Hello,

We build benchtop analysers and small pneumatic instruments. We need a straight fitting to take soft 3/32 in tube into our manifolds and pumps. We expect to use 500,000 a year. It is a consumable, so it has to be cheap.

The tube is polyurethane, PVC or soft polyethylene, 2.38 mm bore and 3.97 mm outside. Fitters push it on by hand, without heat or lubricant, so please stay under 35 N. It should then hold a 20 N pull. On pressure lines we add a clamp 2 mm wide. A careless sideways push of 5 N at the free end mustn't harm the fitting.

The ports are 1/4-28 UNF-2B to ASME B1.1, tapped at least 4.5 mm deep, some much deeper. The mouth is up to 6.6 mm across, in a flat face 12 mm across. Fitters carry an 8 mm spanner. They may add a stock seal, but no tape or paste, which sheds into the sample. The fitting may stand no more than 14 mm above the port face.

Working pressure is up to 7 bar, and the joint should survive three times that. At 100 ml of water a minute we can spare 5 kPa. The passage through the fitting should hold no more than 0.05 ml and drain freely.

It runs from -23 to 66 °C with water, 70% ethanol, dilute bleach and dilute acids. No metal may touch the sample. Some users will autoclave the loose fitting at 121 °C.

We have the usual suppliers for this trade: bar turning and milling, plastic and rubber moulding, pressing, die casting, printing, and stock seals and fasteners.

Regards,
Purchasing, instruments division

The designer's answer:

**What the joint has to survive**

The brief asks for 7 bar, so the proof case is 21 bar. Four loads matter: tightening into the port, pressure lifting the fitting off its seal, a 5 N sideways push at the tip, and the tube being forced on and pulled. The height limit of 14 mm above the port face sets how much barb there is room for.

**One piece, with the tube fitted last**

A swivel nut would let the tube go on first without twisting. It also adds a second piece and a second leak path to a cheap consumable. A one-piece body avoids both, and it doesn't twist the tube if the fitter screws it in first.

From the free end, the body has 7.4 mm of barb and stem, a 4.3 mm hexagon and 4.5 mm of thread, 16.2 mm in all. The hexagon is 7.9 mm across flats for the 8 mm spanner.

**Sealing on a face, since the port's floor is out of reach**

A parallel thread leaves a spiral leak path, and tape is ruled out. Port depths vary, so the end of the thread can't be relied on to reach a floor. The port's flat face is the one surface that is always there.

An O-ring in the shoulder needs a groove with a wall outside it. Between the 6.6 mm mouth and the 7.9 mm flats there is only 0.65 mm of width. A flat washer needs no groove, so I choose a stock PTFE washer, 6 x 10 x 0.5 mm.

The washer is turned on over the 6.25 mm thread and drops into a relief at the shoulder, where it stays captive. The relief is 5.15 mm across at its bottom, with a 0.3 mm radius. With the washer squeezed by a tenth, the stud reaches 4.05 mm into the port, so it can't bottom in a 4.5 mm one.

I set the tightening torque at 300 N mm. With a torque factor of 0.18, the preload is 300 / (0.18 x 6.35), or about 260 N. On the land from 6.6 to 7.9 mm, which is 14.8 mm², that gives about 18 MPa. At 21 bar, pressure over the 6.6 mm mouth lifts with 2.1 x 34.2 = 72 N, so most of the squeeze remains until creep sets in.

The relief's neck has 17.6 mm² of section, so it carries 15 MPa in tension. If it also took the whole torque, the twist would add 11.5 MPa of shear, about 25 MPa combined. That is half the yield of PVDF, which is about 50 MPa at room temperature, but well below that at 66 °C.

**One barb, and a large one**

A second cone of the same 3.6 mm length would raise the height above the port from 12.2 to 15.8 mm, over the limit. One barb has to do the work.

Its crest is 3.55 mm across, which stretches the tube's bore by 49%. A gentler crest of 1.2 times the bore would be 2.86 mm, practically the stem's own size, and would leave almost no step to grip. Here the step is 0.35 mm high and square, and the crest stays sharp to seal and bite.

The tip is rounded at 0.2 mm. This brings its end face down to 2.06 mm, so it enters the 2.38 mm bore. Behind the crest, 2.6 mm of straight stem leaves room for the 2 mm clamp. A 1.2 mm fillet then carries bending into the hexagon and stops the tube.

**The bore against the stem's wall**

A straight 1.8 mm bore would leave the 2.85 mm stem a wall of 0.53 mm. Our moulder's lower limit for PVDF is 0.8 mm; that is the shop's limit, not the resin's. Thickening the stem to 3.4 mm would cut the barb's step to less than 0.1 mm.

So the mouth is 1.8 mm and narrows within 0.8 mm to 1.35 mm, then to a waist of 1.25 mm at the stem's root. The stem's wall is 0.78 to 0.80 mm. At 100 ml a minute the water moves at 1.36 m/s in the waist. One velocity head is 0.9 kPa, and even two lost heads stay under 2 kPa.

From the waist the bore widens to 2.6 mm at the thread's end. This keeps the wall under the thread roots between about 1.3 and 1.6 mm. A straight 1.25 mm bore would leave nearly 2 mm there.

**Choosing the resin**

The body touches the sample, so metal is out. Polypropylene homopolymer is cheaper but turns brittle around 0 °C. Acetal suffers in bleach and acids. Polycarbonate suffers in steam and can crack in ethanol under stress. PEEK would do everything at many times the price. Unfilled PVDF bears the listed fluids, the temperature range and the autoclave.

**Moulding half a million**

Turning from hexagon bar needs no mould, but the bar for one piece is 54 mm² x 16.2 mm = 875 mm³ and the fitting is about 331 mm³. Over 60% of a costly resin would become swarf. With eight cavities and a 30 s cycle, injection moulding makes the year's need in 500,000 / 8 x 30 s, or about 520 hours.

Two mould halves part through opposite corners of the hexagon and form the stem, hexagon and thread. The thread leaves the halves sideways, without unscrewing. The hexagon's front face and shoulder fall away by 1 degree so that the tool doesn't scuff them. The halves' seam crosses the shoulder under the washer, so a limit for flash there has to be set before release.

A seam across the crest would be a leak path. An unsplit sleeve therefore forms the cone and draws off along the axis, with the cone's own 9 degree slope as its draft.

A single core pin couldn't draw out past the waist. Two pins, 6.2 and 10 mm long, meet there instead.

The solid hexagon would be about 3.1 mm thick from bore to flat and would sink. A pocket in each flat thins it; the middle one is 1.2 mm deep and leaves 1.9 mm. Pockets square to all six flats would need slides. Instead, the floors of all three pockets on each side lie parallel to the parting plane, so each half draws its own three. Beside the pockets, 0.8 to 0.9 mm of flat is left at each corner, where the spanner bears.

The gate sits on a flat in front of its pocket, away from every seal. Its scar may stand 0.1 mm high at most, which brings the hexagon to 8.0 mm there, the spanner's nominal size.

**From bag to port**

The factory moulds, inspects and bags; there is nothing to assemble. The washer is the one bought part, and the installer supplies it. The fitter turns it on, screws the fitting in for nearly four turns until the washer lands, and tightens by about 40 degrees. The tube is cut square, the clamp slipped over it, the tube pushed home, and the clamp set behind the crest.

**Check against the brief**

- Push-on under 35 N: to be tested; estimated at 30 N. Polyethylene, the stiffest tube, has to be worked out by itself; if it exceeds 35 N, the crest must shrink.
- Hold a 20 N pull: to be tested; estimated at 40 N.
- 2 mm clamp: met, with 2.6 mm of straight stem.
- 5 N sideways at the tip: met. The lever to the fillet is 6.2 mm, which gives 14 MPa, under a third of the room-temperature yield.
- 1/4-28 UNF-2B port: met by design, with a pitch diameter of 5.69 mm in the middle of class 2A. Moulded parts need a ring gauge. The 10 mm washer lies within the port's 12 mm face.
- 8 mm spanner: met at 7.9 mm across flats; the fit over the gate's scar is to be tested.
- No tape or paste: met, with the stock washer.
- 14 mm above the port: met, 12.2 mm.
- 7 bar, and three times that: the stem meets it, with 3.2 MPa of hoop stress at 21 bar against a yield of about 50 MPa. The relief, already at an estimated 40 MPa, isn't shown to bear it at 66 °C. The washer and the clamped tube are to be tested.
- 5 kPa at 100 ml a minute: met by calculation, under 2 kPa.
- 0.05 ml, draining freely: the volume is met, 0.039 ml. The bore has no pocket, but a waist this narrow can hold a drop, so draining is to be tested.
- -23 to 66 °C, the fluids and no metal: met by the resin and the PTFE; how well the seal holds over that range is to be tested.
- Autoclave at 121 °C: met by the resin for the loose fitting only.
- 500,000 a year: met with eight cavities.
- Cheap: not costed; mould and piece have to be priced before release.

**Weak spots still open**

- PVDF and PTFE creep, so the preload falls with time and heat. The joint needs tightening again after a day. Whether fitters can do that is a question for the buyer, and the preload left has to be worked out.
- Stress at the relief's surface is estimated at 40 MPa, which leaves little margin for a heavy hand, and perhaps none at 66 °C. Unless a sum for that heat clears it, the torque must fall or the relief grow stronger.
- The port keeps some unswept space below the stud, about 0.025 ml for each millimetre of gap. A port 4.5 mm deep has a gap of 0.45 mm. The buyer must say what the deeper ones may hold.
- The wall is 0.78 mm just behind the crest, slightly under the moulder's 0.8 mm, and thinner still near the tip, down to a rim of 0.13 mm at the end face. The moulder must agree to this before the tool is cut, or the bore must narrow. Filling there has to be proved on first samples.
- Shrinkage of about 2% takes 0.11 mm off the pitch diameter, more than the 0.08 mm tolerance band. The tool must allow for it, and may need correcting after the first shots.

design.py (build123d, millimetres) builds the pieces and their assembly, and ends with product, the parts list, where each made piece names the folder of its shop programs. Its other words: order: each copy with the way it comes from, and how far; yearly: how many are made in a year; spec: the ratings, loads, sizes and flows of such a product.

FILE: design.py
"""Straight adapter, 1/4-28 UNF male to 3/32 in hose barb: one piece of natural PVDF."""
from math import ceil, radians, tan

from build123d import *


# Hexagon, along X from its front face at x = 0
HEX_AF = 7.9  # takes a 5/16 in or 8 mm spanner
HEX_LEN = 4.3
HEX_CHAMFER = 30
FACE_DRAFT = 1  # front face and shoulder fall away outward, so that the mould doesn't scuff them

# Barb for soft tube of 3/32 in bore, toward -X
BARB_LEN = 7.4
CONE_LEN = 3.6
TIP_D = 2.4
TIP_R = 0.2  # takes the end face under the tube's bore
CREST_D = 3.55
STEM_D = 2.85
STEM_R = 1.2

# Thread 1/4-28 UNF-2A to ASME B1.1, right hand, toward +X
THREAD_D = 6.35
PITCH = 25.4 / 28
MAJOR_D = 6.25
PITCH_D = 5.69  # the middle of class 2A
FLANK = 30
ROOT_R, RIDGE_R = 0.14, 0.11
THREAD_LEN = 4.5
LEAD_IN = 0.5
GROOVE_X = 0.3  # from the shoulder to the first groove, on top
NECK_D, NECK_R = 5.15, 0.3  # round-bottomed relief at the shoulder

# Port: tapped 1/4-28 UNF-2B, 4.5 deep or more, with a flat face and a mouth of 6.6 at most.
# Its seal is the installer's PTFE washer: turned on over the thread, it stays captive in the relief,
# and the shoulder squeezes it on the port's face before anything else bottoms
WASHER_BORE, WASHER_D, WASHER_T = 6, 10, 0.5
SQUEEZE = 0.1  # of its thickness
TORQUE = 300  # N mm

# Bore
MOUTH_D, MOUTH_LEN = 1.8, 0.8
BORE_D = 1.25  # narrower than its mouth, to give the stem the wall that PVDF needs to fill
BORE_DRAFT = 0.55
FLARE_D = 2.6  # widens from the stem's root to keep the wall under the thread even

# Pockets in the flats: floors square to Z, walls drafted along it
POCKET_X = 2.05
POCKET_LEN = 2.1
POCKET_DRAFT = 1
MIDDLE_W, MIDDLE_DEPTH, MIDDLE_DRAFT = 2.6, 1.2, 10
SIDE_Y, SIDE_Z, SIDE_DRAFT = 2.9, 0.8, 5

FLAT = HEX_AF / 2
TIP_X = -BARB_LEN
CREST_X = TIP_X + CONE_LEN
WAIST_X = -STEM_R
END_X = HEX_LEN + THREAD_LEN
TOE = NECK_D / 2 + NECK_R  # radius at which the relief meets the shoulder


def slope(degrees):
    return tan(radians(degrees))


def thread_groove():
    """One turn of the groove between two rounded ridges, starting on top at x = 0."""
    height = PITCH / 2 / slope(FLANK)
    low, high = (PITCH_D - height) / 2, (PITCH_D + height) / 2
    with BuildPart() as groove:
        with BuildLine():
            Helix(PITCH, PITCH, PITCH_D / 2, direction=(1, 0, 0))
        with BuildSketch(Plane.XZ) as section:
            Polygon((-PITCH, low), (-PITCH / 2, high), (0, low), (PITCH / 2, high), (PITCH, low),
                    (PITCH, high + height), (-PITCH, high + height), align=None)
            fillet(section.vertices().sort_by_distance((0, low))[0], ROOT_R)
            fillet(section.vertices().group_by(Axis.Y)[-2], RIDGE_R)
            Rectangle(0.97 * PITCH, 2 * high, mode=Mode.INTERSECT)
        sweep(is_frenet=True)
    return groove.part


def threaded_end():
    """Relief, thread and lead-in, from the shoulder at x = 0."""
    major = MAJOR_D / 2
    apex = TOE - NECK_R / slope(FLANK / 2)
    groove = thread_groove()
    with BuildPart() as stud:
        with BuildSketch():
            Polygon((NECK_R, 0), (THREAD_LEN, 0), (THREAD_LEN, major - LEAD_IN), (THREAD_LEN - LEAD_IN, major),
                    (NECK_R, major), align=None)
        revolve(axis=Axis.X)
        for turn in range(-1, ceil(THREAD_LEN / PITCH)):
            add(Pos(GROOVE_X + turn * PITCH) * groove, mode=Mode.SUBTRACT)

        # Neck, and the relief round it
        with BuildSketch():
            Rectangle(NECK_R, TOE, align=Align.MIN)
        revolve(axis=Axis.X)
        with BuildSketch() as relief:
            Polygon((0, apex), ((FLAT - apex) * slope(FLANK), FLAT), (0, FLAT), align=None)
            fillet(relief.vertices().sort_by(Axis.Y)[0], NECK_R)
        revolve(axis=Axis.X, mode=Mode.SUBTRACT)
    return stud.part


def pocket(y0, y1, floor, wall_draft):
    """The room of a pocket whose floor runs from y0 to y1, up to the top flat."""
    lean = (FLAT - floor) * slope(wall_draft)
    with BuildPart() as room:
        with BuildSketch(Plane.YZ.offset(POCKET_X)):
            Polygon((y0, floor), (y1, floor), (y1 + lean, FLAT), (y0 - lean, FLAT), align=None)
        extrude(amount=POCKET_LEN / 2, both=True)
        draft(room.faces().filter_by(Plane.YZ), Plane.XY.offset(floor), -POCKET_DRAFT)
    return room.part


def make_body():
    middle = pocket(-MIDDLE_W / 2, MIDDLE_W / 2, FLAT - MIDDLE_DEPTH, MIDDLE_DRAFT)
    side = pocket(SIDE_Y, HEX_AF, SIDE_Z, SIDE_DRAFT)
    pockets = [middle, side, side.mirror(Plane.XZ)]
    stud = threaded_end()
    with BuildPart() as body:
        # Hexagon, chamfered at both ends down to the circle of its flats
        with BuildSketch(Plane.YZ):
            RegularPolygon(FLAT, 6, major_radius=False)
        extrude(amount=HEX_LEN)
        front = (FLAT - STEM_D / 2) * slope(FACE_DRAFT)
        back = HEX_LEN - (FLAT - TOE) * slope(FACE_DRAFT)
        peak = FLAT + (back - front) / 2 / slope(HEX_CHAMFER)
        with BuildSketch():
            Polygon((0, 0), (HEX_LEN, 0), (HEX_LEN, TOE), (back, FLAT), ((front + back) / 2, peak), (front, FLAT),
                    (0, STEM_D / 2), align=None)
        revolve(axis=Axis.X, mode=Mode.INTERSECT)

        # A pocket in each flat
        add(pockets, mode=Mode.SUBTRACT)
        mirror(pockets, about=Plane.XY, mode=Mode.SUBTRACT)  # the lower three

        # Stem and barb; the crest stays sharp, to seal and bite
        with BuildSketch() as barb:
            Polygon((TIP_X, 0), (0, 0), (0, STEM_D / 2), (CREST_X, STEM_D / 2), (CREST_X, CREST_D / 2),
                    (TIP_X, TIP_D / 2), align=None)
            fillet(barb.vertices().sort_by_distance((TIP_X, TIP_D / 2))[0], TIP_R)
        revolve(axis=Axis.X)
        fillet(body.edges().filter_by(GeomType.CIRCLE).sort_by_distance((0, 0, 0))[0], STEM_R)

        # Thread
        with Locations((HEX_LEN, 0, 0)):
            add(stud)

        # Bore, without a step: it opens from its waist toward both ends
        throat_x = TIP_X + MOUTH_LEN
        throat = BORE_D / 2 + (WAIST_X - throat_x) * slope(BORE_DRAFT)
        with BuildSketch():
            Polygon((TIP_X, 0), (END_X, 0), (END_X, FLARE_D / 2), (WAIST_X, BORE_D / 2), (throat_x, throat),
                    (TIP_X, MOUTH_D / 2), align=None)
        revolve(axis=Axis.X, mode=Mode.SUBTRACT)
    return body.part


if __name__ == "__main__":
    body = make_body()
    assembly = Compound(children=[
        Location((0, 0, FLAT)) * body,  # Body-1
    ])

# Use: degrees until the washer lands and until it is tight, and mm that the tube goes on
STRETCH = 0.05  # of stud and thread, when tight
SEATED = round((THREAD_LEN - LEAD_IN - WASHER_T) / PITCH * 360)
TIGHT = SEATED + round((SQUEEZE * WASHER_T + STRETCH) / PITCH * 360)
RUNNING = 0.004  # N mm: the thread has play, and only the fitting's weight rubs
TUBE_ON = BARB_LEN - STEM_R / 2
BAR = 7  # assumed, on the washer and with the tube clamped
BY_THE_FLATS = {"grip": "Body-1", "at": [HEX_LEN - 0.8, 0, HEX_AF]}
WASHER = f"PTFE washer {WASHER_BORE} x {WASHER_D} x {WASHER_T}"
PORT = {"mate": f"flat-faced 1/4-28 UNF port with {WASHER}",
        "by": ["thread friction", "squeeze of the washer under the shoulder"], "source": "worked", **BY_THE_FLATS}
TUBE = {"mate": "soft tube 3/32 x 5/32 in", "by": ["stretch of the tube", "friction on cone and crest"], **BY_THE_FLATS}

product = {
    "name": "Straight adapter, 1/4-28 UNF male to 3/32 in hose barb",
    "yearly": 500000,
    "pieces": {
        "Body": {"folder": "body", "material": "PVDF", "finish": "#eef0f2 plastic",
                 # The nominal size of the modelled helix, which the mould's halves form
                 "threads": [{"male": True, "d": THREAD_D, "pitch": PITCH, "from": [HEX_LEN + 2 * NECK_R, 0, 0], "to": [END_X, 0, 0]}]},
    },
    "order": [{"put": ["Body-1"]}],
    "spec": {
        "size": [END_X - TIP_X, None, HEX_AF],
        "grams": 0.59,
        "mates": [["Body-1", "1/4-28 UNF"]],
        "wetted": ["Body-1"],
        "meets": ["water", "ethanol", "bleach", "autoclave"],  # autoclaved loose, out of the port
        "range_c": [-23, 66],
        "bar": BAR,
        "flows": [{"of": "water", "bar": BAR, "in": [END_X - 0.5, 0, FLAT], "out": [TIP_X + 0.5, 0, FLAT], "bore": BORE_D}],
        "loads": [{"in": "Body-1", "bar": BAR}],
        "acts": [
            {"act": "lift", "mate": "bench", "from": 0, "to": 20, "by": ["weight"], "curve": [[0, 0.006], [20, 0.006]],
             "source": "worked", **BY_THE_FLATS},
            {"act": "turn washer onto thread", "mate": WASHER, "from": 0, "to": SEATED, "by": ["friction on the thread's ridges"],
             "curve": [[0, 0], [360, 15], [SEATED - 360, 15], [SEATED, 0]], "source": "estimated", **BY_THE_FLATS},
            {"act": "fitting nut", "from": 0, "to": TIGHT, "curve": [[0, RUNNING], [SEATED, RUNNING], [TIGHT, TORQUE]], **PORT},
            {"act": "hose on barb", "from": 0, "to": TUBE_ON,
             "curve": [[0, 0], [CONE_LEN, 15], [BARB_LEN - STEM_R, 22], [TUBE_ON, 30]], "source": "worked", **TUBE},
            {"act": "tug hose to check", "from": TUBE_ON, "to": TUBE_ON - 0.1,
             "curve": [[TUBE_ON, 0], [TUBE_ON - 0.1, 5]], "source": "estimated", **TUBE},
            {"act": "pull hose off barb", "from": TUBE_ON, "to": 0,
             "curve": [[TUBE_ON, 0], [BARB_LEN - STEM_R, 40], [CONE_LEN, 15], [0, 0]], "source": "estimated", **TUBE},
            {"act": "unscrew fitting", "from": TIGHT, "to": 0, "curve": [[TIGHT, 0.75 * TORQUE], [SEATED, RUNNING], [0, RUNNING]], **PORT},
        ],
    },
}
